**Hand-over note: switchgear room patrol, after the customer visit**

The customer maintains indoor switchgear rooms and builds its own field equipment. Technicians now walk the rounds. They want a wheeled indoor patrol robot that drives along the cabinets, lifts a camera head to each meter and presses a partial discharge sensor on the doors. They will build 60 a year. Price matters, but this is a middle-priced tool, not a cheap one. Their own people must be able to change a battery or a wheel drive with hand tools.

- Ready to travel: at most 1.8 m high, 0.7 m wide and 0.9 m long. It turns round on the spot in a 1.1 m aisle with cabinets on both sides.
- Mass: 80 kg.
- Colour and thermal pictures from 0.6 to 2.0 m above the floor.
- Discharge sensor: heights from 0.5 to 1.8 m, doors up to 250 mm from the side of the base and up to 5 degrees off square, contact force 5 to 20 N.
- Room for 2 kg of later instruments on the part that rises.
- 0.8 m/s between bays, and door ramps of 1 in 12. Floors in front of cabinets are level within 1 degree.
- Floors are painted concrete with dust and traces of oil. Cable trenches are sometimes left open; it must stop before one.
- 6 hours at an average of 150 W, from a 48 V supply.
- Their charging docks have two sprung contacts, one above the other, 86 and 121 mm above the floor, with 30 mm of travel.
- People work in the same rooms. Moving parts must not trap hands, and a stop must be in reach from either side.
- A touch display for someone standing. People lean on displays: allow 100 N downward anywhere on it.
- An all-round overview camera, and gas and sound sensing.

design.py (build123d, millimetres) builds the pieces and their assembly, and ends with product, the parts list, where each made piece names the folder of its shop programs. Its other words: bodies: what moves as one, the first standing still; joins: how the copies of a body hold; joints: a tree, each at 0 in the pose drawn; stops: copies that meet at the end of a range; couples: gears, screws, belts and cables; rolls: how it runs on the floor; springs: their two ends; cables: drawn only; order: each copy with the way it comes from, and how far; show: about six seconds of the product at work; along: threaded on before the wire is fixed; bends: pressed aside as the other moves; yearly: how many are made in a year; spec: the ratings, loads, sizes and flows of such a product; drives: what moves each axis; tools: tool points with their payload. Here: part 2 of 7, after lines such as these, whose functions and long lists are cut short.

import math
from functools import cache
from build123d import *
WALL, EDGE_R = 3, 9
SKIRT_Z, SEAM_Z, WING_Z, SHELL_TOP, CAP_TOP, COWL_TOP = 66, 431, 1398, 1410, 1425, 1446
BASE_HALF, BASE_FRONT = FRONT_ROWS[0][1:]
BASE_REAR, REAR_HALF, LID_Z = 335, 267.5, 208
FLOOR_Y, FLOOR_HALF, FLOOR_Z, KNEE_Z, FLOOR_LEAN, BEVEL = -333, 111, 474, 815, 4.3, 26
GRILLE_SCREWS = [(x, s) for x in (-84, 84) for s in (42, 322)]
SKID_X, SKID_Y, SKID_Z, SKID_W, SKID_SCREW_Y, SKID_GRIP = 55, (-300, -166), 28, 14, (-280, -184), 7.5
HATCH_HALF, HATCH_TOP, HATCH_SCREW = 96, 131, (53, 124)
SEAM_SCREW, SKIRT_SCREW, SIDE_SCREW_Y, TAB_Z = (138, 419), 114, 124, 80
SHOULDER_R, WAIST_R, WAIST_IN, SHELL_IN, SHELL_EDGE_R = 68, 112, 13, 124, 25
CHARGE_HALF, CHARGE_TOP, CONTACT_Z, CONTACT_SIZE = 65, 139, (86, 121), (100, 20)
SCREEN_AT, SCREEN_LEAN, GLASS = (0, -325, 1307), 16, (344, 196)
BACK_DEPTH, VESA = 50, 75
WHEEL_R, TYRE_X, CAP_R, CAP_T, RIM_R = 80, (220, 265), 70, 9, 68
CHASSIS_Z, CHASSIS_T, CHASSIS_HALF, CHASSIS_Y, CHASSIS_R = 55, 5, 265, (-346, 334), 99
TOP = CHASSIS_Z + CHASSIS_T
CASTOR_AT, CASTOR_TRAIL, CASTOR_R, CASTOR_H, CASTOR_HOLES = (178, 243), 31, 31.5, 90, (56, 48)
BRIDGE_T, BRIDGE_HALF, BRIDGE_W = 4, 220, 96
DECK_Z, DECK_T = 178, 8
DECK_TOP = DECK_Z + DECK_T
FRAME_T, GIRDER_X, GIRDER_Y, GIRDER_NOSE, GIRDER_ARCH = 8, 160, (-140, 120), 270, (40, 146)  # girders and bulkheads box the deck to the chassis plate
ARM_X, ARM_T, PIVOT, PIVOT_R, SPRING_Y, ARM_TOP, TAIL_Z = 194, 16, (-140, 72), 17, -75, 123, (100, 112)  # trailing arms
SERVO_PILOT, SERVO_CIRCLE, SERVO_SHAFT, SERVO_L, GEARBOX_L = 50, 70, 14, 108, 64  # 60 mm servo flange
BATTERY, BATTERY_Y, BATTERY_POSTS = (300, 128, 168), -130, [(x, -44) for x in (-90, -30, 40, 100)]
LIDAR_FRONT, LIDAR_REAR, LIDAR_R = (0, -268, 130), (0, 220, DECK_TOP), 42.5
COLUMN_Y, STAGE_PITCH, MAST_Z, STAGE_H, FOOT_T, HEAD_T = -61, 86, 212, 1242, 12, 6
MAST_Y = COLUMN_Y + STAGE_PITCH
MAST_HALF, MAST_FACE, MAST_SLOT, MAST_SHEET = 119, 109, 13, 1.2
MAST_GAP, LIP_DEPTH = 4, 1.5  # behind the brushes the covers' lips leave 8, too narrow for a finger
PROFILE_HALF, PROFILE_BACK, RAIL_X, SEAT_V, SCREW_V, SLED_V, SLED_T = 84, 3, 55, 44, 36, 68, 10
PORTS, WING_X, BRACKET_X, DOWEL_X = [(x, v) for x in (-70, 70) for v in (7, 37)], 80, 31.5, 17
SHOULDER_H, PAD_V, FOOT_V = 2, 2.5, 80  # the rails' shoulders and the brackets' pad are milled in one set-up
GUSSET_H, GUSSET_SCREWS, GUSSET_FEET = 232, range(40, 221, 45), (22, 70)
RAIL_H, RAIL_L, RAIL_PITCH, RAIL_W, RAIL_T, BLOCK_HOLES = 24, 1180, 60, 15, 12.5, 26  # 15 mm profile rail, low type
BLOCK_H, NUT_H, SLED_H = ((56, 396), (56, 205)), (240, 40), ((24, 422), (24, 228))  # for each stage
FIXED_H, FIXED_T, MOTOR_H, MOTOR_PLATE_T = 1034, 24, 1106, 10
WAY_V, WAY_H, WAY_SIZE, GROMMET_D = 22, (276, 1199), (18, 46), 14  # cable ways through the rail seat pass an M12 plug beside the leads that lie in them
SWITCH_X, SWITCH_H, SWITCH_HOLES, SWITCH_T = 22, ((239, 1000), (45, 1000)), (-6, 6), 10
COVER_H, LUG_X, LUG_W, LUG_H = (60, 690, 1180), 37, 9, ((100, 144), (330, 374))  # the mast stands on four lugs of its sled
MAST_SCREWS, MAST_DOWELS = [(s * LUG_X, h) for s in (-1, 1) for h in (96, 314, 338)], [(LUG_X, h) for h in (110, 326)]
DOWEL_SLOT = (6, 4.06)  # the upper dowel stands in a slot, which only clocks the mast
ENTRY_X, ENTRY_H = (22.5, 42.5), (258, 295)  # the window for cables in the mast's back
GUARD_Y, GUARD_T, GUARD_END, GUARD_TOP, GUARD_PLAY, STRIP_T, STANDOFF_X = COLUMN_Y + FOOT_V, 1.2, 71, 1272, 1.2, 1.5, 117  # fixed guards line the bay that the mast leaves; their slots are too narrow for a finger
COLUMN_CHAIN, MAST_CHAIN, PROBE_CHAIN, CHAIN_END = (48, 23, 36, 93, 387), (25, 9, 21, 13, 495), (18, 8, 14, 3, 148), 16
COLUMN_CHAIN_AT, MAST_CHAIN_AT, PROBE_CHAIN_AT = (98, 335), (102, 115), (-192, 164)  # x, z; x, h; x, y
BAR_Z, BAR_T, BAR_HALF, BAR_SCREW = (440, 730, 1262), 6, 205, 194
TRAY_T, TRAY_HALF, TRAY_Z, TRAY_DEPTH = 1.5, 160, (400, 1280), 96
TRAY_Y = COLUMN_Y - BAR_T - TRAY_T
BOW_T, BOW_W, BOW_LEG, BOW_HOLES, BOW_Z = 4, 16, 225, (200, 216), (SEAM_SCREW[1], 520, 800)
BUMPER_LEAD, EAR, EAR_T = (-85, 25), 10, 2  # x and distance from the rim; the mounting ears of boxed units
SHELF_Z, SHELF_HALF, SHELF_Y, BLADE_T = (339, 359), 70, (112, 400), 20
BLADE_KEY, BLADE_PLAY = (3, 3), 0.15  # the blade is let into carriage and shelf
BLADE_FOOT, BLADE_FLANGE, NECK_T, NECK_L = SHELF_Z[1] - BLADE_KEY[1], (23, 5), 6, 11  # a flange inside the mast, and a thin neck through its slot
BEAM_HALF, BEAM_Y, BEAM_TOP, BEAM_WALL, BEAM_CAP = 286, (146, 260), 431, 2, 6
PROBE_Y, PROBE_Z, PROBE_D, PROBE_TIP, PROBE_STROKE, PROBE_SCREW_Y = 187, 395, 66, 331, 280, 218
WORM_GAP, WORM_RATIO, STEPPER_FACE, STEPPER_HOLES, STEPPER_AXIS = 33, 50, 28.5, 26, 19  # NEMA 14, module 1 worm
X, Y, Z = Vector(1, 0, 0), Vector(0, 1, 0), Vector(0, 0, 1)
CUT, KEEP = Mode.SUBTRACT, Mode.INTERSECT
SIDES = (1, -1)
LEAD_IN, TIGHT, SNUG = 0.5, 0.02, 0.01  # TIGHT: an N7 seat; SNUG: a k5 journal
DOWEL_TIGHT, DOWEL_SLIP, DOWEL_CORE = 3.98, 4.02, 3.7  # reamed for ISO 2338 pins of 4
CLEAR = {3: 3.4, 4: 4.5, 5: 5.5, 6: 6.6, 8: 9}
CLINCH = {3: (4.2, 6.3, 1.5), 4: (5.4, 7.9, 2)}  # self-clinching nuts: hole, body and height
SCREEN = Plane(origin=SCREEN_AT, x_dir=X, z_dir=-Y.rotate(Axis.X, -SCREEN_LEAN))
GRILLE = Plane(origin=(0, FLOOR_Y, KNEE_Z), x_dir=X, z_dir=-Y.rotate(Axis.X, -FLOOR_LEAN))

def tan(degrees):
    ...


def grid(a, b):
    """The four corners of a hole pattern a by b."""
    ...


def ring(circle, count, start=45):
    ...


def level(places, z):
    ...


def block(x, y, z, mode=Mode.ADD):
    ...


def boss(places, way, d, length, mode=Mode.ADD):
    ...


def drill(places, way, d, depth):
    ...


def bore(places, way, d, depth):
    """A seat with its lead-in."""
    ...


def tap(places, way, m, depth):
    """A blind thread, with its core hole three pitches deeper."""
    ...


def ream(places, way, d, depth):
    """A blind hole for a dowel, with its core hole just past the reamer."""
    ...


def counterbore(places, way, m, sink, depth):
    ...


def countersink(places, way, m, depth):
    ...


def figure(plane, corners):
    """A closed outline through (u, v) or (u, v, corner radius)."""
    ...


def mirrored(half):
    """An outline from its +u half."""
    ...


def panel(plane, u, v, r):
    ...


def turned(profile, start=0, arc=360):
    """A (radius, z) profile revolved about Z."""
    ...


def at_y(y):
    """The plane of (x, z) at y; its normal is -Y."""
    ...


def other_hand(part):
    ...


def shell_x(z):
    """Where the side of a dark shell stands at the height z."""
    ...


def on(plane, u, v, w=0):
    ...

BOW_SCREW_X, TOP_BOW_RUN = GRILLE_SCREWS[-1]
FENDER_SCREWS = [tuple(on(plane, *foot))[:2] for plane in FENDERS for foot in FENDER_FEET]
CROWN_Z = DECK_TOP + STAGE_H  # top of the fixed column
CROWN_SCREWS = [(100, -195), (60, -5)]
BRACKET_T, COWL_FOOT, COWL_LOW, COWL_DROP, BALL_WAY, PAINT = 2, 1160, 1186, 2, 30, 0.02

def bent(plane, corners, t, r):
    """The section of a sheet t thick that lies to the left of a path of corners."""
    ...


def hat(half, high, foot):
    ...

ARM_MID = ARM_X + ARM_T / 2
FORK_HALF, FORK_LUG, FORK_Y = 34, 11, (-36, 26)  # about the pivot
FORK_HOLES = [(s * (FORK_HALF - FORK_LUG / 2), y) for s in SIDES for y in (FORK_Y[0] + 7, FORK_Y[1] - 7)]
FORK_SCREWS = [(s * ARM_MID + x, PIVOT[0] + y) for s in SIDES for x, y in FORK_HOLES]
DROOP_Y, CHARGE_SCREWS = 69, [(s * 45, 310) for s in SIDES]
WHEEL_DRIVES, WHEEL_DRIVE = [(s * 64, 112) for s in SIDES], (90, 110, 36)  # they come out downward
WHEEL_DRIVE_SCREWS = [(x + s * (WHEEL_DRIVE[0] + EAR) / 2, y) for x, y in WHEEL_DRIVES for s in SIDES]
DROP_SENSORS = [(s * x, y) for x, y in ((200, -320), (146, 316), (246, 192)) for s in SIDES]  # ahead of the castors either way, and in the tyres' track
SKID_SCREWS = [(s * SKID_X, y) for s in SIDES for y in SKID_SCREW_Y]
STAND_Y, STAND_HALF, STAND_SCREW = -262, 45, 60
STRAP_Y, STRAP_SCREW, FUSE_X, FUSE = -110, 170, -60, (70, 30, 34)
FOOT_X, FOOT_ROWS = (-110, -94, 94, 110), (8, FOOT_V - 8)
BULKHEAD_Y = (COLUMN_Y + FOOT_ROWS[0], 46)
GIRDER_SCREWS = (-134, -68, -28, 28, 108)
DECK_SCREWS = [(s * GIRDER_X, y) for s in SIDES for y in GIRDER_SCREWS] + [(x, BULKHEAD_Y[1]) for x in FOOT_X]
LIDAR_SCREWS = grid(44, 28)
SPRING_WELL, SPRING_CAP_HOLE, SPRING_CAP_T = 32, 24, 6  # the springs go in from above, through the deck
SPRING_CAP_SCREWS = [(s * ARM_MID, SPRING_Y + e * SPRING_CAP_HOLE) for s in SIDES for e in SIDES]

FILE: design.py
def make_chassis_plate():
    (front, rear), half, arm = CHASSIS_Y, CHASSIS_HALF, ARM_X - 6
    with BuildPart() as plate:
        extrude(panel(Plane.XY, (-half, half), (front, rear), CHASSIS_R), CHASSIS_T)
        for s in SIDES:
            nose = PIVOT[0] - PIVOT_R - 3
            bay = [(half + 9, -90), (216, -90, 5), (216, nose, 5), (arm, nose, 5), (arm, -38, 5), (18, -38, 8), (18, 38, 8), (arm, 38, 5), (arm, 52, 5), (216, 52, 5), (216, 90, 5), (half + 9, 90)]
            extrude(figure(Plane.XY, [(s * c[0], *c[1:]) for c in bay]), CHASSIS_T, mode=CUT)
            drill([(s * CASTOR_AT[0], e * CASTOR_AT[1], 0) for e in SIDES], Z, 132, CHASSIS_T)
            extrude(panel(Plane.XY, (-90, 90), (s * 212, s * 274), 15), CHASSIS_T, mode=CUT)
            extrude(panel(Plane.XY, (s * 15, s * 130), (-172, -82), 15), CHASSIS_T, mode=CUT)
        w, h = (size / 2 + 1 for size in WHEEL_DRIVE[:2])
        for x, y in WHEEL_DRIVES:
            extrude(panel(Plane.XY, (x - w, x + w), (y - h, y + h), 3), CHASSIS_T, mode=CUT)
        extrude(panel(Plane.XY, (-64, 64), (-330, -302), 12), CHASSIS_T, mode=CUT)
        drill(level(FORK_SCREWS, 0), Z, CLEAR[5], CHASSIS_T)
        drill(level(CHARGE_SCREWS + FENDER_SCREWS, 0), Z, CLEAR[4], CHASSIS_T)
        drill(level(WHEEL_DRIVE_SCREWS + SKID_SCREWS + [(s * ARM_MID, DROOP_Y) for s in SIDES], 0), Z, 4, CHASSIS_T)
        drill(level(DROP_SENSORS, 0), Z, 18.5, CHASSIS_T)
        drill([(BUMPER_LEAD[0], y, 0) for y in (front + BUMPER_LEAD[1], rear - BUMPER_LEAD[1])], Z, 18, CHASSIS_T)
    return plate.part


BRIDGE_LEG, BRIDGE_LIP, TAB_T, HAT_T, CONTACT_T = 108, 24, 6, 2, 4
BRIDGE_PATH = mirrored([(BRIDGE_T - BRIDGE_W / 2, TOP - CASTOR_H), (BRIDGE_T - BRIDGE_W / 2, 0)])


def make_castor_bridge():
    """Its web lies on z = 0, and its legs point down to the chassis plate."""
    drop = CASTOR_H - TOP
    with BuildPart() as bridge:
        extrude(bent(Plane.YZ, BRIDGE_PATH, BRIDGE_T, BRIDGE_T), BRIDGE_HALF, both=True)
        extrude(panel(Plane.XY, (-42, 42), (-30, 30), 12), BRIDGE_T, mode=CUT)
        for s in SIDES:
            block((s * BRIDGE_LEG, s * 300), (-60, 60), (-drop, BRIDGE_T - BRIDGE_LIP), CUT)
            drill([(s * CASTOR_AT[0] + x, y, 0) for x, y in grid(*CASTOR_HOLES)], Z, CLEAR[6], BRIDGE_T)
            extrude(panel(Plane.XY, (s * 72, s * 102), (-28, 28), 10), BRIDGE_T, mode=CUT)
            drill([(s * CASTOR_AT[0], 0, 0)], Z, 22, BRIDGE_T)
            drill([(s * STAND_SCREW, STAND_Y + CASTOR_AT[1], 0)], Z, CLINCH[4][0], BRIDGE_T)
    return bridge.part


def make_girder():
    """Arches over a gearbox, and bears on both castor bridges."""
    near, web, (arch, crown) = CASTOR_AT[1] - BRIDGE_W / 2, CASTOR_H + BRIDGE_T, GIRDER_ARCH
    lip = web - BRIDGE_LIP
    end = [(arch, crown, 12), (arch, TOP), (near - 19, TOP), (near - 9, lip, 6), (near, lip), (near, web, 4), (GIRDER_NOSE, web), (GIRDER_NOSE, web + 10, 3)]
    side = Plane.YZ.offset(-FRAME_T / 2)
    with BuildPart() as girder:
        extrude(figure(side, end + [(y, DECK_Z) for y in GIRDER_Y[::-1]] + [(-c[0], *c[1:]) for c in end[::-1]]), FRAME_T)
        for e, top in zip((-1, 1), GIRDER_Y):
            window = [(e * 62, TOP + 14), (e * 62, DECK_Z - 18), (top - e * 4, DECK_Z - 18), (e * 174, 128), (e * 174, TOP + 14)]
            extrude(figure(side, [(*c, 10) for c in window]), FRAME_T, mode=CUT)
        tap([(0, y, DECK_Z) for y in GIRDER_SCREWS], -Z, 5, 13)
    return girder.part


def make_bulkhead():
    half, face = GIRDER_X - FRAME_T / 2, at_y(FRAME_T / 2)
    with BuildPart() as bulkhead:
        extrude(figure(face, mirrored([(half - 6, TOP), (half, TOP + 6), (half, DECK_Z)])), FRAME_T)
        extrude(panel(face, (-84, 84), (TOP + 12, DECK_Z - 16), 12), FRAME_T, mode=CUT)
        for s in SIDES:
            extrude(panel(face, (s * 100, s * 142), (TOP + 12, DECK_Z - 42), 12), FRAME_T, mode=CUT)
        tap([(x, 0, DECK_Z) for x in FOOT_X], -Z, 5, 17)
    return bulkhead.part


def make_skid():
    """Takes the base if a front castor runs off an edge."""
    (front, rear), rise = SKID_Y, CHASSIS_Z - SKID_Z
    with BuildPart() as skid:
        extrude(figure(Plane.YZ, [(front, CHASSIS_Z), (front, CHASSIS_Z - 4), (front + 1.5 * rise, SKID_Z, 10), (rear - 12, SKID_Z, 10), (rear, CHASSIS_Z)]), SKID_W / 2, both=True)
        counterbore([(0, y, SKID_Z) for y in SKID_SCREW_Y], Z, 4, rise - SKID_GRIP, rise)
    return skid.part


def cover_tab(hole):
    with BuildPart() as tab:
        extrude(figure(Plane.XY, mirrored([(11, -hole), (11, 7, 3)])), TAB_T)
        drill([(0, 0, 0)], Z, 4, TAB_T)
    return tab.part


def make_cover_tab():
    return cover_tab(TAB_Z - TOP - 0.15)


def make_hatch_tab():
    return cover_tab(HATCH_SCREW[1] - TOP)


def make_deck():
    """Closed under the mast, where it is the floor of the bay."""
    notch, back, side, (front, rear) = BATTERY[0] / 2 + 4, BATTERY_Y + BATTERY[1] / 2 + 2, GIRDER_X + 9, GIRDER_Y
    edge = [(notch, back, 4), (notch, front - 3, 3), (184, front - 3, 10), (227, -98, 20), (227, -62, 12), (218, -50, 12), (218, 14, 20), (side, 60, 30), (side, rear, 8), (34, rear, 20), (34, 246, 12)]
    with BuildPart() as deck:
        extrude(figure(Plane.XY, mirrored(edge)), DECK_T)
        extrude(panel(Plane.XY, (-72, 72), (COLUMN_Y + 20, GUARD_Y - 10), 15), DECK_T, mode=CUT)
        extrude(panel(Plane.XY, (-16, 16), (rear + 14, 192), 12), DECK_T, mode=CUT)
        drill(level(DECK_SCREWS + [(x, BULKHEAD_Y[0]) for x in FOOT_X], 0), Z, CLEAR[5], DECK_T)
        drill([(s * ARM_MID, SPRING_Y, 0) for s in SIDES], Z, SPRING_WELL, DECK_T)
        drill(level(SPRING_CAP_SCREWS, 0), Z, 6, DECK_T)
        drill([(x, COLUMN_Y + FOOT_ROWS[1], 0) for x in FOOT_X] + [(s * x, y, 0) for s in SIDES for x, y in ((STRAP_SCREW, STRAP_Y), (ARM_MID, 0))], Z, 5, DECK_T)
        drill([(x, LIDAR_REAR[1] + y, 0) for x, y in LIDAR_SCREWS], Z, CLEAR[4], DECK_T)
    return deck.part


PAD_X, PAD_GAP = 132, 4  # foam 6 thick on the battery, drawn as it is squeezed
STRAP_PATH, STRAP_W = hat(BATTERY[0] / 2 + 3, TOP + BATTERY[2] + PAD_GAP - DECK_TOP, 26), 36
STAND_PATH, STAND_W = hat(STAND_HALF, LIDAR_FRONT[2] - CASTOR_H - BRIDGE_T - HAT_T, 26), 56


def make_battery_strap():
    with BuildPart() as strap:
        extrude(bent(Plane.XZ, STRAP_PATH, HAT_T, HAT_T), STRAP_W / 2, both=True)
        drill([(s * STRAP_SCREW, 0, 0) for s in SIDES], Z, CLEAR[5], HAT_T)
        drill([(FUSE_X + x, y, STRAP_PATH[2][1]) for x, y in ear_holes(FUSE)], Z, CLINCH[4][0], HAT_T)
    return strap.part


def make_lidar_stand():
    with BuildPart() as stand:
        extrude(bent(Plane.XZ, STAND_PATH, HAT_T, HAT_T), STAND_W / 2, both=True)
        drill([(s * STAND_SCREW, 0, 0) for s in SIDES], Z, CLEAR[4], HAT_T)
        drill([(x, y + LIDAR_FRONT[1] - STAND_Y, STAND_PATH[2][1]) for x, y in LIDAR_SCREWS], Z, CLEAR[4], HAT_T)
    return stand.part


CHARGE_FACE = BASE_REAR + 3
CHARGE_WALL, CONTACT_FLOAT = 6, 0.35  # behind a contact; its sleeve is longer than that wall, so that the nut never clamps nylon


def make_charge_block():
    w, h = CONTACT_SIZE
    with BuildPart() as holder:
        extrude(panel(at_y(CHARGE_FACE), (-CHARGE_HALF, CHARGE_HALF), (SKIRT_Z + 0.5, CHARGE_TOP), 5), 20)
        extrude(panel(at_y(CHARGE_FACE - 2 - CHARGE_WALL), (4 - CHARGE_HALF, CHARGE_HALF - 4), (SKIRT_Z + 8, CHARGE_TOP - 4), 3), 20, mode=CUT)
        for x, y in CHARGE_SCREWS:
            block((x - 8, x + 8), (y - 8, CHARGE_FACE - 7), (TOP, TOP + 40))
            drill([(x, y, TOP)], Z, 3.3, 14)
        for z in CONTACT_Z:
            extrude(panel(at_y(CHARGE_FACE), (-w / 2 - 0.3, w / 2 + 0.3), (z - h / 2 - 0.3, z + h / 2 + 0.3), 3), 2, mode=CUT)
            drill([(0, CHARGE_FACE, z)], -Y, 8.4, 10)
    return holder.part


def make_contact():
    w, h = CONTACT_SIZE
    with BuildPart() as contact:
        extrude(panel(Plane.XY, (-w / 2, w / 2), (-h / 2, h / 2), 3), CONTACT_T)
        countersink([(0, 0, CONTACT_T)], -Z, 4, CONTACT_T)
    return contact.part


# ---- Drive unit but for tyre and cap. Round pieces lie on Z, which starts at the arm's inner face and points out
FLANGE_HOLES = ring(SERVO_CIRCLE, 4)
BEARING_Z, CLIP_Z, WEB_Z = 28, 52, 64
CLIP_GROOVE, PIN_GROOVE = (44.5, 1.85), (9, 1.2, -2 * FORK_HALF - 1.3)  # diameter, width and place, for DIN 472 and DIN 6799 rings
TYRE_Z = (TYRE_X[0] - ARM_X, TYRE_X[1] - ARM_X)
CAP_SCREWS = ring(112, 6, 0)
SEAT_H, SEAT_FLANGE, PIN_D, BUSH_SEAT, SLEEVE_D, SLEEVE_TIGHT = 30, 3, 12, 14, 20, 0.06
SLEEVE_HALF, SEAT_Z, BUMP_BUFFER = FORK_HALF - FORK_LUG - 1.1, PIVOT[1] + PIVOT_R, (25, 40)
SPRING_D, SPRING_WIRE, SPRING_COILS, SPRING_FREE = 30, 4.5, 10, 109  # 454 N: each wheel bears 250 N, and both brake with 165 N on a dusty floor; the castors keep 400 N
SPRING_L = DECK_TOP - SEAT_Z - 2 * SEAT_FLANGE


def make_drive_arm():
    (y, z), (low, high), r, tail = PIVOT, TAIL_Z, PIVOT_R, DROOP_Y + 11
    edge = [(y - r, z - r, r - 1), (y - r, SEAT_Z, r - 1), (-42, SEAT_Z, 8), (-42, ARM_TOP, 12), (34, ARM_TOP, 20), (tail, high, 3), (tail, low, 3), (42, low, 8), (42, 38, 20), (-35, 38, 25), (-62, z - r, 20)]
    with BuildPart() as arm:
        extrude(figure(Plane.YZ, edge), ARM_T)
        bore([(0, 0, WHEEL_R)], X, SERVO_PILOT, ARM_T)
        bore([(ARM_T, 0, WHEEL_R)], -X, SERVO_PILOT, ARM_T)
        drill([(0, u, WHEEL_R + v) for u, v in FLANGE_HOLES], X, CLEAR[5], ARM_T)
        bore([(0, *PIVOT)], X, SLEEVE_D, ARM_T)
        bore([(ARM_T, *PIVOT)], -X, SLEEVE_D, ARM_T)
        drill([(0, u, z) for u in (-106, -50)], X, 18, ARM_T)
        drill([(ARM_T / 2, SPRING_Y, z - r)], Z, CLEAR[5], 2 * r)
    return arm.part


def make_pivot_fork():
    gap, high, (front, rear) = FORK_HALF - FORK_LUG, PIVOT[1] - TOP, FORK_Y
    with BuildPart() as fork:
        extrude(figure(Plane.XY, mirrored([(FORK_HALF, front, 4), (FORK_HALF, rear, 2), (gap, rear, 2), (gap, -PIVOT_R - 7, 6.5)])), 2 * high)
        drill([(-FORK_HALF, 0, high)], X, PIN_D, 2 * FORK_HALF)
        tap(level(FORK_HOLES, 0), Z, 5, 13)
    return fork.part


def make_pivot_sleeve():
    """Pressed into the arm up to its shoulder; it holds the two bushes apart."""
    r, half, seat = (SLEEVE_D + SLEEVE_TIGHT) / 2, SLEEVE_HALF, BUSH_SEAT / 2
    with BuildPart() as tube:
        turned([(seat + LEAD_IN, -half), (r - 0.5, -half), (r - 0.5, -ARM_T / 2 - 2), (r, -ARM_T / 2), (r, ARM_T / 2), (r + 1.5, ARM_T / 2), (r + 1.5, half), (seat + LEAD_IN, half), (seat, half - LEAD_IN), (seat, LEAD_IN - half)])
    return tube.part


def make_pivot_pin():
    r, (d, wide, z) = PIN_D / 2 - 0.02, PIN_GROOVE
    with BuildPart() as pin:
        turned([(0, 3), (8.5, 3), (9, 2.5), (9, 0), (r, 0), (r, z + wide), (d / 2, z + wide), (d / 2, z), (r, z), (r, z - 1.9), (r - 0.8, z - 2.7), (0, z - 2.7)])
    return pin.part


def make_spring_seat():
    spigot = SPRING_D / 2 - SPRING_WIRE - 0.3
    with BuildPart() as seat:
        turned([(0, 0), (SPRING_D / 2, 0), (SPRING_D / 2, SEAT_FLANGE), (spigot, SEAT_FLANGE), (spigot, 10), (8, SEAT_H), (0, SEAT_H)])
        tap([(0, 0, 0)], Z, 5, 16)
    return seat.part


def make_spring_cap():
    """Its two screws reach the deck while the spring is still free, and draw it down."""
    with BuildPart() as cap:
        extrude(panel(Plane.XY, (-SPRING_WELL / 2, SPRING_WELL / 2), (-SPRING_CAP_HOLE - 8, SPRING_CAP_HOLE + 8), 12), SPRING_CAP_T)
        drill([(0, 0, 0)], Z, CLEAR[5], SPRING_CAP_T)
        drill([(0, s * SPRING_CAP_HOLE, 0) for s in SIDES], Z, CLEAR[6], SPRING_CAP_T)
    return cap.part


def make_arm_spring():
    return sleeve(SPRING_D - 2 * SPRING_WIRE, SPRING_D, 0, SPRING_L)


def make_bearing_housing():
    """Seat for two 6004 bearings and a DIN 472 ring."""
    end = CLIP_Z + 6
    with BuildPart() as housing:
        turned([(18, ARM_T - 4), (24.5, ARM_T - 4), (24.98, ARM_T - 3.5), (24.98, ARM_T), (41, ARM_T), (41, ARM_T + 6), (27, ARM_T + 6), (27, end - 0.5), (26.5, end), (21.5, end), (21, end - 0.5),
                (21, CLIP_Z + CLIP_GROOVE[1]), (CLIP_GROOVE[0] / 2, CLIP_Z + CLIP_GROOVE[1]), (CLIP_GROOVE[0] / 2, CLIP_Z), (21, CLIP_Z), (21, BEARING_Z), (18, BEARING_Z)])
        drill([(*p, ARM_T) for p in FLANGE_HOLES], Z, CLEAR[5], 6)
    return housing.part


AXLE_BORE = 20
AXLE_Z, HUB_KEY, KEY_TOP, BOSS_R, RIM_INSIDE = (5, TYRE_Z[1] - 0.5), (54, 68), 9.8, 13, RIM_R - 4


def keyways():
    """For DIN 6885 keys 5 x 5: the outline of each, and how far from the axis it ends."""
    return (panel(at_y(14), (-2.5, 2.5), (AXLE_Z[0] - 5, 23), 2.49), 5), (panel(at_y(14), (-2.5, 2.5), HUB_KEY, 2.49), 4.5)


def make_axle():
    start, end = AXLE_Z
    with BuildPart() as axle:
        turned([(7.5, start), (12.5, start), (13, start + 0.5), (13, BEARING_Z), (10 + SNUG / 2, BEARING_Z), (10 + SNUG / 2, CLIP_Z - 1), (9.5, CLIP_Z - 0.5), (7.49, CLIP_Z - 0.5), (7.49, end - 0.5), (7, end), (0, end), (0, start + AXLE_BORE), (7, start + AXLE_BORE), (7, start + 0.5)])
        tap([(0, 0, end)], -Z, 6, 14)
        for outline, floor in keyways():
            extrude(outline, 14 - floor, mode=CUT)
    return axle.part


def make_wheel_hub():
    inner, outer = TYRE_Z
    with BuildPart() as hub:
        turned([(8, CLIP_Z), (BOSS_R, CLIP_Z), (BOSS_R, WEB_Z), (RIM_INSIDE, WEB_Z), (RIM_INSIDE, inner), (RIM_R, inner), (RIM_R, outer), (7.5, outer), (7.5, CLIP_Z + 0.5)])
        block((-2.5, 2.5), (0, KEY_TOP), (CLIP_Z, outer), CUT)
        drill([(*p, WEB_Z) for p in CAP_SCREWS], Z, 3, outer - WEB_Z)
        drill([(*p, WEB_Z) for p in ring(76, 6, 30)], Z, 25, outer - WEB_Z)
    return hub.part


def make_tyre():
    inner, outer = TYRE_Z
    with BuildPart() as tyre:
        turned([(RIM_R, inner), (WHEEL_R, inner, 8), (WHEEL_R, outer, 8), (RIM_R, outer)])
    return tyre.part


def make_wheel_cap():
    with BuildPart() as cap:
        turned([(0, CAP_T - 3), (48, CAP_T - 3), (48, 0), (CAP_R, 0), (CAP_R, CAP_T, 5), (0, CAP_T)])
        countersink([(*p, CAP_T) for p in CAP_SCREWS], -Z, 3, CAP_T)
    return cap.part


# ---- Lift stage but for the mast's covers. X as in the product, Y is v and Z is h
PROFILE_H = (FOOT_T, STAGE_H - HEAD_T)
RAIL_HOLES = [RAIL_H + 20 + k * RAIL_PITCH for k in range(20)]
WING_H = sorted({*COVER_H, *(z - DECK_TOP for z in BAR_Z)})
BRACKET_H = (FIXED_H + FIXED_T / 2, MOTOR_H + MOTOR_PLATE_T / 2)
BRACKET_DOWELS = [(s * DOWEL_X, h) for h in BRACKET_H for s in SIDES]
NUT_HOLES, NUT_BLOCK_T, NUT_BORE = ring(38, 4), 32, 28.1
NUT_BLOCK_SCREWS = [(x, NUT_BLOCK_T / 2 + h) for x, h in grid(46, 16)]
LOW_BUFFERS, HIGH_BUFFERS, RETAINER_X = [(s * 25, SLED_V + 3) for s in SIDES], [(s * 22, SCREW_V) for s in SIDES], 22
BLADE_TOP, BLADE_SCREWS, BLADE_SCREW_Y, LEAD_Z = 408, [(s * 16, z) for s in SIDES for z in (364, 400)], (123, 138), 417
BLADE_BACK, SHROUD_SCREWS = MAST_Y + SLED_V + SLED_T - BLADE_KEY[0], [(s * 6.5, 130) for s in SIDES]
JUNCTION_H, PORT_THREAD, RETAINER_T, GROOVE_DEPTH = (804, 850), 18, 3, (3, 8.5)
JUNCTION_SCREWS, SADDLE_H, SADDLE_FOOT = (JUNCTION_H[0] + 8, JUNCTION_H[1] - 8), (370, 480, 590), (5, 8.8)
LEAD_STRAP_T, LEAD_STRAP_HOLES = 1.5, (-11, 11)
STRIP_SCREWS, GUARD_SCREWS, LUG_V = (-12, 12), (60, 102), STAGE_PITCH - SLED_V - SLED_T
# The chains' ends are held by two screws each, one on either side of the cables
COLUMN_CHAIN_HOLES, MAST_CHAIN_HOLES, PROBE_CHAIN_HOLES = (-7.5, 7.5), (-8, 8), (-4, 4)
SLED_EAR_H, CARRIAGE_EAR_H = COLUMN_CHAIN_AT[1] + COLUMN_CHAIN[3] + CHAIN_END / 2 - DECK_TOP, MAST_CHAIN_AT[1] + MAST_CHAIN[3] + CHAIN_END / 2
ANCHOR_H, ANCHOR_T, ANCHOR_HOLES = MAST_CHAIN_AT[1] + MAST_CHAIN[4] + CHAIN_END / 2, 4, (-6, 6)
CHAIN_ARM_T, CHAIN_ARM_SCREWS, CHAIN_ARM_V = 10, (165.5, 176.5), (20, SLED_V - COLUMN_CHAIN[2])


def profile_section():
    """As extruded, with stock on the rail seats."""
    top = SEAT_V + SHOULDER_H
    with BuildSketch() as section:
        add(figure(Plane.XY, mirrored([(PROFILE_HALF, 0), (PROFILE_HALF, 5), (RAIL_X + 10, 5), (RAIL_X + 10, top), (RAIL_X - 10, top, 1), (RAIL_X - 10, PROFILE_BACK, 2)])))
        with Locations(*PORTS):
            Circle(5.5)
            Circle(2.5, mode=CUT)
        for s in SIDES:
            add(panel(Plane.XY, (s * (RAIL_X - 8), s * (RAIL_X + 8)), (2.5, SEAT_V - 6.5), 2), mode=CUT)
    return section.sketch


def bracket_pad():
    return panel(at_y(PROFILE_BACK), (-40, 40), (FIXED_H - 6, MOTOR_H + MOTOR_PLATE_T + 6), 6.5)


def entry_outline(v, grow=0):
    (x0, x1), (h0, h1) = ENTRY_X, ENTRY_H
    return panel(at_y(v), (x0 - grow, x1 + grow), (h0 - grow, h1 + grow), 6.5 + grow)


def way_outline(plane, grow=0):
    with BuildSketch(plane) as way:
        SlotOverall(WAY_SIZE[1] + 2 * grow, WAY_SIZE[0] + 2 * grow, rotation=90)
    return way.sketch


def dowel_slot():
    with BuildSketch(at_y(PROFILE_BACK)) as slot:
        with Locations(MAST_DOWELS[1]):
            SlotOverall(*DOWEL_SLOT, rotation=90)
    return slot.sketch


WAYS = [Plane(origin=(RAIL_X + 10, WAY_V, h), x_dir=Y, z_dir=X) for h in WAY_H]


@cache
def make_lift_profile():
    low, high = PROFILE_H
    wing = [*JUNCTION_SCREWS, *SADDLE_H] + [ANCHOR_H + d for d in ANCHOR_HOLES]
    with BuildPart() as profile:
        extrude(profile_section().moved(Location((0, 0, low))), high - low)
        for s in SIDES:
            block((s * (RAIL_X - RAIL_W / 2), s * (RAIL_X + 10)), (SEAT_V, SEAT_V + SHOULDER_H), PROFILE_H, CUT)
        extrude(bracket_pad(), PROFILE_BACK - PAD_V, mode=CUT)
        extrude(entry_outline(PROFILE_BACK), PROFILE_BACK, mode=CUT)
        drill(level(PORTS, low), Z, 6, PORT_THREAD)
        drill(level(PORTS, high), -Z, 6, PORT_THREAD)
        drill([(s * RAIL_X, SEAT_V, h) for s in SIDES for h in RAIL_HOLES], -Y, 4, 7)
        drill([(s * WING_X, 0, h) for s in SIDES for h in WING_H] + [(WING_X, 0, h) for h in wing], Y, 4, 5)
        drill([(s * WING_X, 0, h) for s in SIDES for h in GUSSET_SCREWS], Y, CLEAR[4], 5)
        drill([(s * BRACKET_X, 0, h) for s in SIDES for h in BRACKET_H], Y, CLEAR[5], PROFILE_BACK)
        drill([(x, 0, h) for x, h in BRACKET_DOWELS + MAST_DOWELS[:1]], Y, DOWEL_SLIP, PROFILE_BACK)
        extrude(dowel_slot(), PROFILE_BACK, mode=CUT)
        drill([(x, 0, h) for x, h in MAST_SCREWS], Y, CLEAR[5], PROFILE_BACK)
        drill([(SWITCH_X + x, 0, h) for x in SWITCH_HOLES for h in {*SWITCH_H[0], *SWITCH_H[1]}], Y, CLINCH[3][0], PROFILE_BACK)
        for way in WAYS:
            extrude(way_outline(way), -20, mode=CUT)
    return profile.part


def make_stage_foot():
    with BuildPart() as foot:
        extrude(panel(Plane.XY, (2 - MAST_HALF, MAST_HALF - 2), (0, FOOT_V), 4), FOOT_T)
        for s in SIDES:
            extrude(panel(Plane.XY, (s * 36, s * 70), (48, 68), 7), FOOT_T, mode=CUT)
            extrude(panel(Plane.XY, (s * 20, s * 58), (10, 42), 7), FOOT_T, mode=CUT)
            extrude(panel(Plane.XY, (s * 90, s * 111), (18, 62), 7), FOOT_T, mode=CUT)
        bore([(0, SCREW_V, FOOT_T)], -Z, 26, 9)  # the 6000 bearing floats in it
        drill([(0, SCREW_V, FOOT_T)], -Z, 21, 10)
        counterbore(level(PORTS, 0), Z, 6, 6.5, FOOT_T)
        counterbore([(s * WING_X, v, 0) for s in SIDES for v in GUSSET_FEET], Z, 5, 5.5, FOOT_T)
        drill([(x, v, 0) for x in FOOT_X for v in FOOT_ROWS], Z, CLEAR[5], FOOT_T)
        drill(level(LOW_BUFFERS, 0), Z, 4, FOOT_T)
        tap([(x, FOOT_V, FOOT_T / 2) for x in (*STRIP_SCREWS, *(s * x for s in SIDES for x in GUARD_SCREWS))], -Y, 3, 8)
    return foot.part


def make_gusset():
    """Ties a wing of the column to the far edge of its foot."""
    with BuildPart() as gusset:
        extrude(figure(Plane.YZ.offset(-FRAME_T / 2), [(5, FOOT_T), (FOOT_V - 2, FOOT_T), (FOOT_V - 2, 32, 10), (20, GUSSET_H, 3), (5, GUSSET_H)]), FRAME_T)
        extrude(figure(Plane.YZ.offset(-FRAME_T / 2), [(21, 36, 6), (64, 36, 6), (21, 184, 4)]), FRAME_T, mode=CUT)
        tap([(0, 5, h) for h in GUSSET_SCREWS], Y, 4, 9)
        tap([(0, v, FOOT_T) for v in GUSSET_FEET], Z, 5, 12)
    return gusset.part


def screw_bracket(t):
    """A plate across the channel, dowelled and screwed to the pad in the profile's back."""
    extrude(panel(Plane.XY, (-37, 37), (PAD_V, SLED_V - 1.5), 2), t)
    tap([(s * BRACKET_X, PAD_V, t / 2) for s in SIDES], Y, 5, 15)
    ream([(s * DOWEL_X, PAD_V, t / 2) for s in SIDES], Y, DOWEL_TIGHT, 8)


def make_thrust_block():
    with BuildPart() as thrust:
        screw_bracket(FIXED_T)
        drill([(0, SCREW_V, 0)], Z, 23, FIXED_T)
        bore([(0, SCREW_V, FIXED_T)], -Z, 28, 16)  # two 7001 bearings
        drill([(*p, 0) for p in HIGH_BUFFERS], Z, 4, FIXED_T)
    return thrust.part


def make_retainer():
    with BuildPart() as plate:
        extrude(panel(Plane.XY, (-30, 30), (-19, 19), 6), RETAINER_T)
        drill([(0, 0, 0)], Z, 24, RETAINER_T)
        drill([(s * RETAINER_X, 0, 0) for s in SIDES], Z, CLEAR[4], RETAINER_T)
    return plate.part


def make_motor_plate():
    with BuildPart() as plate:
        screw_bracket(MOTOR_PLATE_T)
        bore([(0, SCREW_V, MOTOR_PLATE_T)], -Z, SERVO_PILOT, MOTOR_PLATE_T)
        drill([(x, SCREW_V + v, 0) for x, v in FLANGE_HOLES], Z, 5, MOTOR_PLATE_T)
    return plate.part


def make_nut_block():
    with BuildPart() as holder:
        extrude(figure(Plane.XY, mirrored([(30, PROFILE_BACK + SWITCH_T + 2, 3), (30, SLED_V, 1)])), NUT_BLOCK_T)
        bore([(0, SCREW_V, 0)], Z, NUT_BORE, NUT_BLOCK_T)  # DIN 69051 nut 16 x 10
        tap([(x, SCREW_V + v, 0) for x, v in NUT_HOLES], Z, 5, 12)
        tap([(x, SLED_V, h) for x, h in NUT_BLOCK_SCREWS], -Y, 5, 11)
    return holder.part


def block_screws(stage):
    return [(s * RAIL_X + x, h + d) for s in SIDES for h in BLOCK_H[stage] for x, d in grid(BLOCK_HOLES, BLOCK_HOLES)]


def sled_outline(stage):
    """With an ear for the moving end of its chain."""
    (low, high), half = SLED_H[stage], 73.5
    tip, ear = ((COLUMN_CHAIN_AT[0] + 13, SLED_EAR_H), (MAST_CHAIN_AT[0] + 13, CARRIAGE_EAR_H))[stage]
    edge = [(half, low, 4), (half, ear - 10, 6.5), (tip, ear - 10, 3), (tip, ear + 10, 3), (half, ear + 10, 6.5), (half, high, 4), (-half, high, 4), (-half, low, 4)]
    return figure(at_y(SLED_V + SLED_T), edge)


def sled(stage, windows):
    face = SLED_V + SLED_T
    extrude(sled_outline(stage), SLED_T)
    for x, h in windows:
        extrude(panel(at_y(face), x, h, 10), SLED_T, mode=CUT)
    counterbore([(x, face, h) for x, h in block_screws(stage)], -Y, 4, 4.5, SLED_T)
    counterbore([(x, face, NUT_H[stage] + h) for x, h in NUT_BLOCK_SCREWS], -Y, 5, 5.5, SLED_T)


SLED_WINDOWS = [((-58, 58), (152, 228)), ((-58, 58), (282, 322)), ((-24, 24), (38, 140)), ((-24, 24), (334, 408))]
CARRIAGE_WINDOWS = [((s * 28, s * 58), (88, 178)) for s in SIDES]
# The mast's leads lie one over the other in a duct, from behind the sled to past the guard's slot
DUCT_PATH, DUCT_R, DUCT_BORE, DUCT_H, DUCT_SCREW = [(72, 63), (LUG_X, 63), (LUG_X, STAGE_PITCH - 1.8)], 18, 6.6, (298, 303.6, 308.7, 313.8), (66, 289)


def make_lead_duct():
    """As wide as a lug; keyed into the sled's window and screwed to its back."""
    (x, v), (_, (low, high)), floor = DUCT_PATH[0], SLED_WINDOWS[1], DUCT_H[0] - 3
    band = lambda z, wide: bent(Plane.XY.offset(z), [(x, v + wide / 2), (LUG_X + wide / 2, v + wide / 2), (LUG_X + wide / 2, DUCT_PATH[2][1])], wide, DUCT_R - wide / 2)
    key = panel(at_y(SLED_V + SLED_T), (LUG_X - LUG_W / 2, SLED_WINDOWS[1][0][1] - 0.2), (low + 0.2, high - 0.2), 9.8)
    with BuildPart() as duct:
        extrude(band(floor - 2, LUG_W), high - floor - 3, dir=Z)
        extrude(key, SLED_T + 0.5)
        block((LUG_X + 8, x), (v - LUG_W / 2, SLED_V), (low + 2, floor - 1))
        extrude(band(floor, DUCT_BORE), high, dir=Z, mode=CUT)
        drill([(DUCT_SCREW[0], SLED_V, DUCT_SCREW[1])], -Y, 2.3, SLED_T)
    return duct.part


def make_mast_sled():
    """Its lugs reach through the slots of the guard."""
    lift = MAST_Z - DECK_TOP
    with BuildPart() as plate:
        sled(0, SLED_WINDOWS)
        for s in SIDES:
            for h in LUG_H:
                block((s * LUG_X - LUG_W / 2, s * LUG_X + LUG_W / 2), (STAGE_PITCH - LUG_V, STAGE_PITCH), h)
        drill([(x, SLED_V, h + lift) for x, h in MAST_SCREWS], Y, 5, SLED_T + LUG_V)
        ream([(x, STAGE_PITCH, h + lift) for x, h in MAST_DOWELS], -Y, DOWEL_TIGHT, 7.5)
        counterbore([(COLUMN_CHAIN_AT[0] + x, SLED_V + SLED_T, SLED_EAR_H) for x in COLUMN_CHAIN_HOLES], -Y, 4, 4.5, SLED_T)
        counterbore([(DUCT_SCREW[0], SLED_V + SLED_T, DUCT_SCREW[1])], -Y, 3, 4.5, SLED_T)
    return plate.part


def cable_grooves():
    """Shallow under the strap; deep in the middle, where the leads turn to face the slot."""
    return [panel(at_y(SLED_V + SLED_T), x, (LEAD_Z - MAST_Z - 6, LEAD_Z - MAST_Z + 6), 5.5) for x in ((20, 90), (-8, 44))]


def carriage_key():
    return panel(at_y(SLED_V + SLED_T), (-BLADE_FLANGE[0], BLADE_FLANGE[0]), (BLADE_FOOT - 6 - MAST_Z, LEAD_Z + 6 - MAST_Z), 5.5)


def make_carriage():
    with BuildPart() as plate:
        sled(1, CARRIAGE_WINDOWS)
        extrude(carriage_key(), BLADE_KEY[0], mode=CUT)
        drill([(x, SLED_V, z - MAST_Z) for x, z in BLADE_SCREWS], Y, 5, SLED_T)
        for groove, deep in zip(cable_grooves(), GROOVE_DEPTH):
            extrude(groove, deep, mode=CUT)
        drill([(RAIL_X, SLED_V, LEAD_Z - MAST_Z + h) for h in LEAD_STRAP_HOLES], Y, 3, SLED_T)
        counterbore([(MAST_CHAIN_AT[0] + x, SLED_V + SLED_T, CARRIAGE_EAR_H) for x in MAST_CHAIN_HOLES], -Y, 3, 3.5, SLED_T)
    return plate.part


def make_lead_strap():
    """Squeezes the carriage's cables in their groove."""
    with BuildPart() as strap:
        extrude(panel(Plane.XY, (-6, 6), (-17, 17), 3), LEAD_STRAP_T)
        drill([(0, h, 0) for h in LEAD_STRAP_HOLES], Z, CLEAR[3], LEAD_STRAP_T)
    return strap.part


def make_chain_arm():
    """Holds the fixed end of the column's chain off the middle cross bar."""
    (near, far), (back, front), x = CHAIN_ARM_SCREWS, CHAIN_ARM_V, COLUMN_CHAIN_AT[0] + 2 * COLUMN_CHAIN[0]
    with BuildPart() as arm:
        extrude(figure(Plane.XY, [(near - 5, 0), (far + 4.5, 0), (far + 4.5, back, 1.5), (x + 13, back, 2), (x + 13, front, 2), (near - 5, front, 12)]), CHAIN_ARM_T)
        tap([(u, 0, CHAIN_ARM_T / 2) for u in CHAIN_ARM_SCREWS], Y, 4, 12)
        drill([(x + u, back, CHAIN_ARM_T / 2) for u in COLUMN_CHAIN_HOLES], Y, CLEAR[4], front - back)
    return arm.part


def make_chain_anchor():
    """Holds the fixed end of the mast's chain on the profile's wing."""
    with BuildPart() as anchor:
        extrude(panel(Plane.XY, (WING_X - 4, MAST_CHAIN_AT[0] + 13), (-12, 12), 3), ANCHOR_T)
        drill([(WING_X, h, 0) for h in ANCHOR_HOLES], Z, CLEAR[4], ANCHOR_T)
        drill([(MAST_CHAIN_AT[0] + x, 0, 0) for x in MAST_CHAIN_HOLES], Z, CLEAR[3], ANCHOR_T)
    return anchor.part


GUARD_SLOT = (LUG_X - LUG_W / 2 - GUARD_PLAY, LUG_X + LUG_W / 2 + GUARD_PLAY)
GUARD_PATH = [(GUARD_SLOT[1], GUARD_Y), (SHELL_IN, GUARD_Y), (SHELL_IN, GUARD_END)]
GUARD_FOOT_Z, GUARD_TOP_Z = DECK_TOP + FOOT_T / 2, CROWN_Z - HEAD_T / 2


@cache
def make_side_guard():
    """Runs from a slot round to the edge of the dark shell."""
    with BuildPart() as guard:
        extrude(bent(Plane.XY.offset(DECK_TOP + 1), GUARD_PATH, GUARD_T, GUARD_T), GUARD_TOP - DECK_TOP - 1)
        drill([(x, GUARD_Y, GUARD_FOOT_Z) for x in GUARD_SCREWS], Y, CLEAR[3], GUARD_T)
        drill([(STANDOFF_X, GUARD_Y, z) for z in BAR_Z[1:]], Y, CLEAR[4], GUARD_T)
        drill([(SHELL_IN, MAST_Y + COVER_V, MAST_Z + h) for h in COVER_H[:2]], -X, 7, GUARD_T)  # for the key to the mast cover's screws
    return guard.part


def make_left_side_guard():
    return other_hand(make_side_guard())


def make_middle_guard():
    """Covers the ball screw, from the column's foot to the crown plate."""
    with BuildPart() as guard:
        extrude(panel(Plane.XY, (-GUARD_SLOT[0], GUARD_SLOT[0]), (DECK_TOP + 1, CROWN_Z + 1.5), 3), STRIP_T)
        drill([(x, z, 0) for x in STRIP_SCREWS for z in (GUARD_FOOT_Z, GUARD_TOP_Z)], Z, CLEAR[3], STRIP_T)
    return guard.part


def make_crown_plate():
    with BuildPart() as plate:
        extrude(figure(Plane.XY, mirrored([(112, -212, 8), (112, -170, 20), (82, -110, 30), (82, 12, 6), (38, 12, 4), (30, GUARD_Y, 4)])), HEAD_T)
        extrude(panel(Plane.XY, (-62, 62), (-184, COLUMN_Y - 10), 20), HEAD_T, mode=CUT)
        tap([(x, GUARD_Y, HEAD_T / 2) for x in STRIP_SCREWS], -Y, 3, 8)
        drill([(x, COLUMN_Y + v, 0) for x, v in PORTS], Z, CLEAR[6], HEAD_T)
        drill([(s * x, y, 0) for s in SIDES for x, y in CROWN_SCREWS], Z, 5, HEAD_T)
    return plate.part

def make_mast_cap():
    with BuildPart() as cap:
        extrude(panel(Plane.XY, (-MAST_HALF, MAST_HALF), (-MAST_SHEET, MAST_FACE - MAST_Y), 4), HEAD_T)
        countersink([(*p, HEAD_T) for p in PORTS], -Z, 6, HEAD_T)
    return cap.part


MAST_COVER_PATH = [(75, -MAST_SHEET), (MAST_HALF, -MAST_SHEET), *((x, MAST_FACE - MAST_Y - d) for x, d in ((MAST_HALF, 0), (MAST_SLOT + 8, 0), (MAST_SLOT, LIP_DEPTH), (MAST_GAP, LIP_DEPTH)))]
COVER_V, COVER_R, BLOCK_BAR = 11, 2.5, 12


def make_cover_block():
    """About the screw that holds it on the profile's wing."""
    end = MAST_HALF - MAST_SHEET - WING_X
    with BuildPart() as bar:
        block((-4.2, end), (0, BLOCK_BAR), (-BLOCK_BAR / 2, BLOCK_BAR / 2))
        drill([(0, 0, 0)], Y, CLEAR[4], BLOCK_BAR)
        tap([(end, BLOCK_BAR / 2, 0)], -X, 3, 9)
    return bar.part


@cache
def make_mast_cover():
    with BuildPart() as cover:
        extrude(bent(Plane.XY, MAST_COVER_PATH, MAST_SHEET, COVER_R), PROFILE_H[1])
        drill([(MAST_HALF, COVER_V, h) for h in COVER_H], -X, CLEAR[3], MAST_SHEET)
    return cover.part


def make_left_mast_cover():
    return other_hand(make_mast_cover())


# ---- Equipment tray
UNITS = {  # name: places (x, z) and size (x, y, z)
    "Charge diode": ([(-108, 495)], (44, 34, 60)),
    "Brake battery": ([(-38, 495)], (44, 44, 60)),
    "Contactor": ([(55, 495)], (76, 58, 46)),
    "Lift drive": ([(-70, 580), (70, 580)], (110, 34, 70)),
    "Converter 24 V": ([(-70, 675)], (110, 36, 60)),
    "Converter 12 V": ([(70, 675)], (110, 36, 60)),
    "Computer": ([(0, 1050)], (200, 58, 130)),
    "Router": ([(0, 1195)], (140, 30, 70)),
    "Inclinometer": ([(0, 965)], (44, 20, 28)),
}
DIN_Z, DIN_HALF, BOARD_Z, BOARD, BOARD_T, BOARD_R, BOARD_LIFT = 795, 85, 905, (140, 80), 1.6, 3, 8
BOARD_HOLES = grid(BOARD[0] - 10, BOARD[1] - 10)
TRAY_PATH = mirrored([(TRAY_HALF, TRAY_Y + TRAY_T - TRAY_DEPTH), (TRAY_HALF, TRAY_Y + TRAY_T)])
TRAY_WAY, STANDOFFS = (115, DECK_TOP + WAY_H[0] + 10), [(s * STANDOFF_X, z) for s in SIDES for z in BAR_Z[1:]]
BOARD_PLUG_X, BOARD_PLUG_Y = 50, range(-30, 31, 10)
BOW_HALF = TRAY_HALF - TRAY_T
BOW_PATH = [(-BOW_HALF, BOW_LEG), (-BOW_HALF, 0), (BOW_HALF, 0), (BOW_HALF, BOW_LEG)]
BOWS = [Pos(0, BASE_FRONT + WALL, BOW_Z[0]), *(Pos(0, FLOOR_Y + WALL, z) for z in BOW_Z[1:]), Pos(on(GRILLE, 0, TOP_BOW_RUN, -WALL)) * Rot(-FLOOR_LEAN, 0, 0)]
BOW_SCREWS = [(bow * Pos(0, y, 0)).position for bow in BOWS for y in BOW_HOLES]
SPEAKER_RUN, FAN_RUN, SPEAKER_HOLES, FAN_HOLES, CARRIER_T = 108, 212, grid(66, 66), grid(71.5, 71.5), 10


def ear_holes(size):
    return [(s * (size[0] + EAR) / 2, 0) for s in SIDES]


UNIT_SCREWS = [(x + u, z + v) for places, size in UNITS.values() for x, z in places for u, v in ear_holes(size)]


@cache
def make_tray():
    low, high = TRAY_Z
    back = TRAY_Y + TRAY_T
    with BuildPart() as tray:
        extrude(bent(Plane.XY.offset(low), TRAY_PATH, TRAY_T, TRAY_T), high - low)
        drill([(x, TRAY_Y, z) for x, z in STANDOFFS + [(s * WING_X, z) for s in SIDES for z in BAR_Z]], Y, CLEAR[4], TRAY_T)
        drill([(x, TRAY_Y, z) for x, z in UNIT_SCREWS + [(s * (DIN_HALF - 10), DIN_Z) for s in SIDES]], Y, CLINCH[4][0], TRAY_T)
        drill([(x, TRAY_Y, BOARD_Z + z) for x, z in BOARD_HOLES], Y, CLINCH[3][0], TRAY_T)
        drill([(TRAY_WAY[0], TRAY_Y, TRAY_WAY[1])], Y, GROMMET_D, TRAY_T)
        drill([(-TRAY_HALF, p.Y, p.Z) for p in BOW_SCREWS], X, CLEAR[4], 2 * TRAY_HALF)
        extrude(panel(at_y(back), (-68, 68), (1000, 1100), 12), TRAY_T, mode=CUT)
        for x, z in (((-140, -88), (770, 1020)), ((-140, -88), (1080, 1230)), ((88, 140), (1080, 1230)), ((88, 140), (876, 1020)), ((-60, 60), (416, 452))):
            extrude(panel(at_y(back), x, z, 12), TRAY_T, mode=CUT)
        for z in ((560, 760), (840, 1080)):
            extrude(panel(Plane.YZ, (back - TRAY_DEPTH + 18, back - 22), z, 12), TRAY_HALF, both=True, mode=CUT)
    return tray.part


def make_cross_bar():
    with BuildPart() as bar:
        extrude(panel(Plane.XY, (-BAR_HALF, BAR_HALF), (-11, 11), 4), BAR_T)
        drill([(s * x, 0, 0) for s in SIDES for x in (WING_X, STANDOFF_X, BAR_SCREW)] + [(x, 0, 0) for x in CHAIN_ARM_SCREWS], Z, CLEAR[4], BAR_T)
    return bar.part


def make_bow():
    with BuildPart() as bow:
        extrude(bent(Plane.XY, BOW_PATH, BOW_T, BOW_T), BOW_W / 2, both=True)
        drill([(x, 0, 0) for x in (-BOW_SCREW_X, 0, BOW_SCREW_X)], Y, 3, BOW_T)
        drill([(s * SEAM_SCREW[0], 0, 0) for s in SIDES], Y, 4, BOW_T)
        drill([(-BOW_HALF, y, 0) for y in BOW_HOLES], X, 4, 2 * BOW_HALF)
    return bow.part


BOSS_T = 16


def shell_boss(z):
    """Bonded inside a dark shell; about its screw."""
    low, high = (shell_x(z + d) - WALL - 0.1 - BAR_SCREW for d in (-22, 22))
    with BuildPart() as pad:
        extrude(figure(at_y(BOSS_T / 2), [(-9, -9, 4), (low - 8, -12), (low - 4, -22), (low, -22), (high, 22), (high - 4, 22), (high - 8, 12), (-9, 9, 4)]), BOSS_T)
        drill([(0, -BOSS_T / 2, 0)], Y, 5, BOSS_T)
    return pad.part


def make_low_boss():
    return shell_boss(BAR_Z[0])


def make_middle_boss():
    return shell_boss(BAR_Z[1])


def make_high_boss():
    return shell_boss(BAR_Z[2])


def make_speaker_carrier():
    """Lies behind the grille; Z points out of the robot."""
    pins = [(x, SPEAKER_RUN + y) for x, y in SPEAKER_HOLES] + [(x, FAN_RUN + y) for x, y in FAN_HOLES]
    nuts = [p for p in GRILLE_SCREWS if p[1] < FAN_RUN]
    with BuildPart() as carrier:
        extrude(panel(Plane.XY, (-96, 96), (30, 274), 10), -2.5)
        boss([(*p, 0) for p in pins + nuts], -Z, 9, CARRIER_T)
        boss([(0, SPEAKER_RUN, 0), (0, FAN_RUN, 0)], -Z, 80, CARRIER_T)
        drill([(0, SPEAKER_RUN, 0), (0, FAN_RUN, 0)], -Z, 75, CARRIER_T)
        drill([(*p, 0) for p in pins], -Z, 2.8, CARRIER_T)
        drill([(*p, 0) for p in nuts], -Z, 4, CARRIER_T)
    return carrier.part


def bracket_path():
    """The screen bracket's inner face as (y, z): up behind the cowl's front, then along the crown plate."""
    foot = on(SCREEN, 0, -VESA / 2 - 14, -BACK_DEPTH - WALL - BRACKET_T)
    return [(foot.Y, foot.Z), (foot.Y + (CROWN_Z - foot.Z) * tan(SCREEN_LEAN), CROWN_Z), (CROWN_SCREWS[0][1] + 14, CROWN_Z)]


BRACKET_HALF = 110


def make_screen_bracket():
    with BuildPart() as bracket:
        extrude(bent(Plane.YZ, bracket_path(), BRACKET_T, BRACKET_T), BRACKET_HALF, both=True)
        drill([(s * CROWN_SCREWS[0][0], CROWN_SCREWS[0][1], CROWN_Z) for s in SIDES], Z, CLEAR[5], BRACKET_T)
        drill([on(SCREEN, *p, -BACK_DEPTH) for p in grid(VESA, VESA)], -SCREEN.z_dir, CLEAR[4], 8)
        drill([on(SCREEN, 0, 0, -BACK_DEPTH)], -SCREEN.z_dir, 40, 8)
    return bracket.part


# ---- Shelf and probe beam
BEAM_Z, BEAM_END = SHELF_Z[1], BEAM_HALF - BEAM_CAP
BEAM_FLOOR, BEAM_R = BEAM_Z + 5, (BEAM_TOP - BEAM_Z) / 2
BEAM_PORTS = [(BEAM_Y[0] + 5, BEAM_TOP - 5), (BEAM_Y[0] + 5, BEAM_Z + 6), (BEAM_Y[1] - 5, PROBE_Z)]
BEAM_SCREWS = [(x, y) for x in (-48, 48) for y in (176, 220)]  # their tips lie clear of the chain and the rail
CASE_SCREWS, BEAM_WAYS, PAD_LEAD = [(-43, 376), (43, 376), (0, 288)], (-20, -42), (-16, 272)
CONTROLLER, CONTROLLER_AT, CONTROLLER_HOLES = (40, 84, 22), (-45, 320), [(0, -30), (0, 30)]
CONTROLLER_SCREWS, RING_SCREWS = [(CONTROLLER_AT[0] + x, CONTROLLER_AT[1] + y) for x, y in CONTROLLER_HOLES], ring(35, 3, 0)
BEAM_LEADS = [((0, BEAM_Y[0], LEAD_Z), Y, GROMMET_D, 12), *(((x, BEAM_Y[1], LEAD_Z - 2), -Y, 16, 24) for x in BEAM_WAYS)]  # cable holes
OIL_HOLES = [(-222, BEAM_Y[0], 413), (-214, BEAM_Y[0], 381)]  # plugged; they reach the probe's screw and rail
BEAM_HOLES = BEAM_LEADS + [(at, Y, GROMMET_D, 4) for at in OIL_HOLES]
SLIDER_T, SLIDER_LUG = 5, (PROBE_Y + 16, 6)
SLIDER_X, SLIDER_BACK, SLIDER_WALL, SLIDER_Z = -205, 23, (16, 32), BEAM_FLOOR + 13
PROBE_SCREW_Z, STEPPER_T, BRACKET_BORE = BEAM_FLOOR + STEPPER_AXIS, 6, 22.04
PROBE_BRACKET_X = (SLIDER_X - SLIDER_BACK - STEPPER_T, SLIDER_X + SLIDER_WALL[1] + PROBE_STROKE)
PROBE_RAIL_X, PROBE_RAIL_HOLES = (-232, 108), (-220, -120, -20, 80)
STEPPER_FEET, SLIDER_HOLES = (-7, 7), grid(20, 20)
ROD_D, ROD_WALL, BUSH_D, ROD_X = 20, 1.5, 25, (SLIDER_X + SLIDER_WALL[0], BEAM_HALF + 19)
HUB_SCREWS, PROBE_SENSOR = ring(35, 4), (-25, -4)
CHAIN_SHELF_Z, PROBE_CHAIN_X = BEAM_FLOOR + 2 * PROBE_CHAIN[0], PROBE_CHAIN_AT[0] + PROBE_CHAIN[4] + CHAIN_END / 2
BEAM_FLOOR_SCREWS = ([(x, PROBE_Y) for x in PROBE_RAIL_HOLES] + [(x + STEPPER_T / 2, PROBE_SCREW_Y + d) for x in PROBE_BRACKET_X for d in STEPPER_FEET]
                     + [(PROBE_CHAIN_X, PROBE_CHAIN_AT[1] + d) for d in PROBE_CHAIN_HOLES])


def blade_outline():
    return figure(Plane.YZ, [(BLADE_BACK, BLADE_FOOT), (BEAM_Y[0] - 0.5, BLADE_FOOT), (BEAM_Y[0] - 0.5, BLADE_TOP, 8), (BLADE_BACK, BLADE_TOP)])
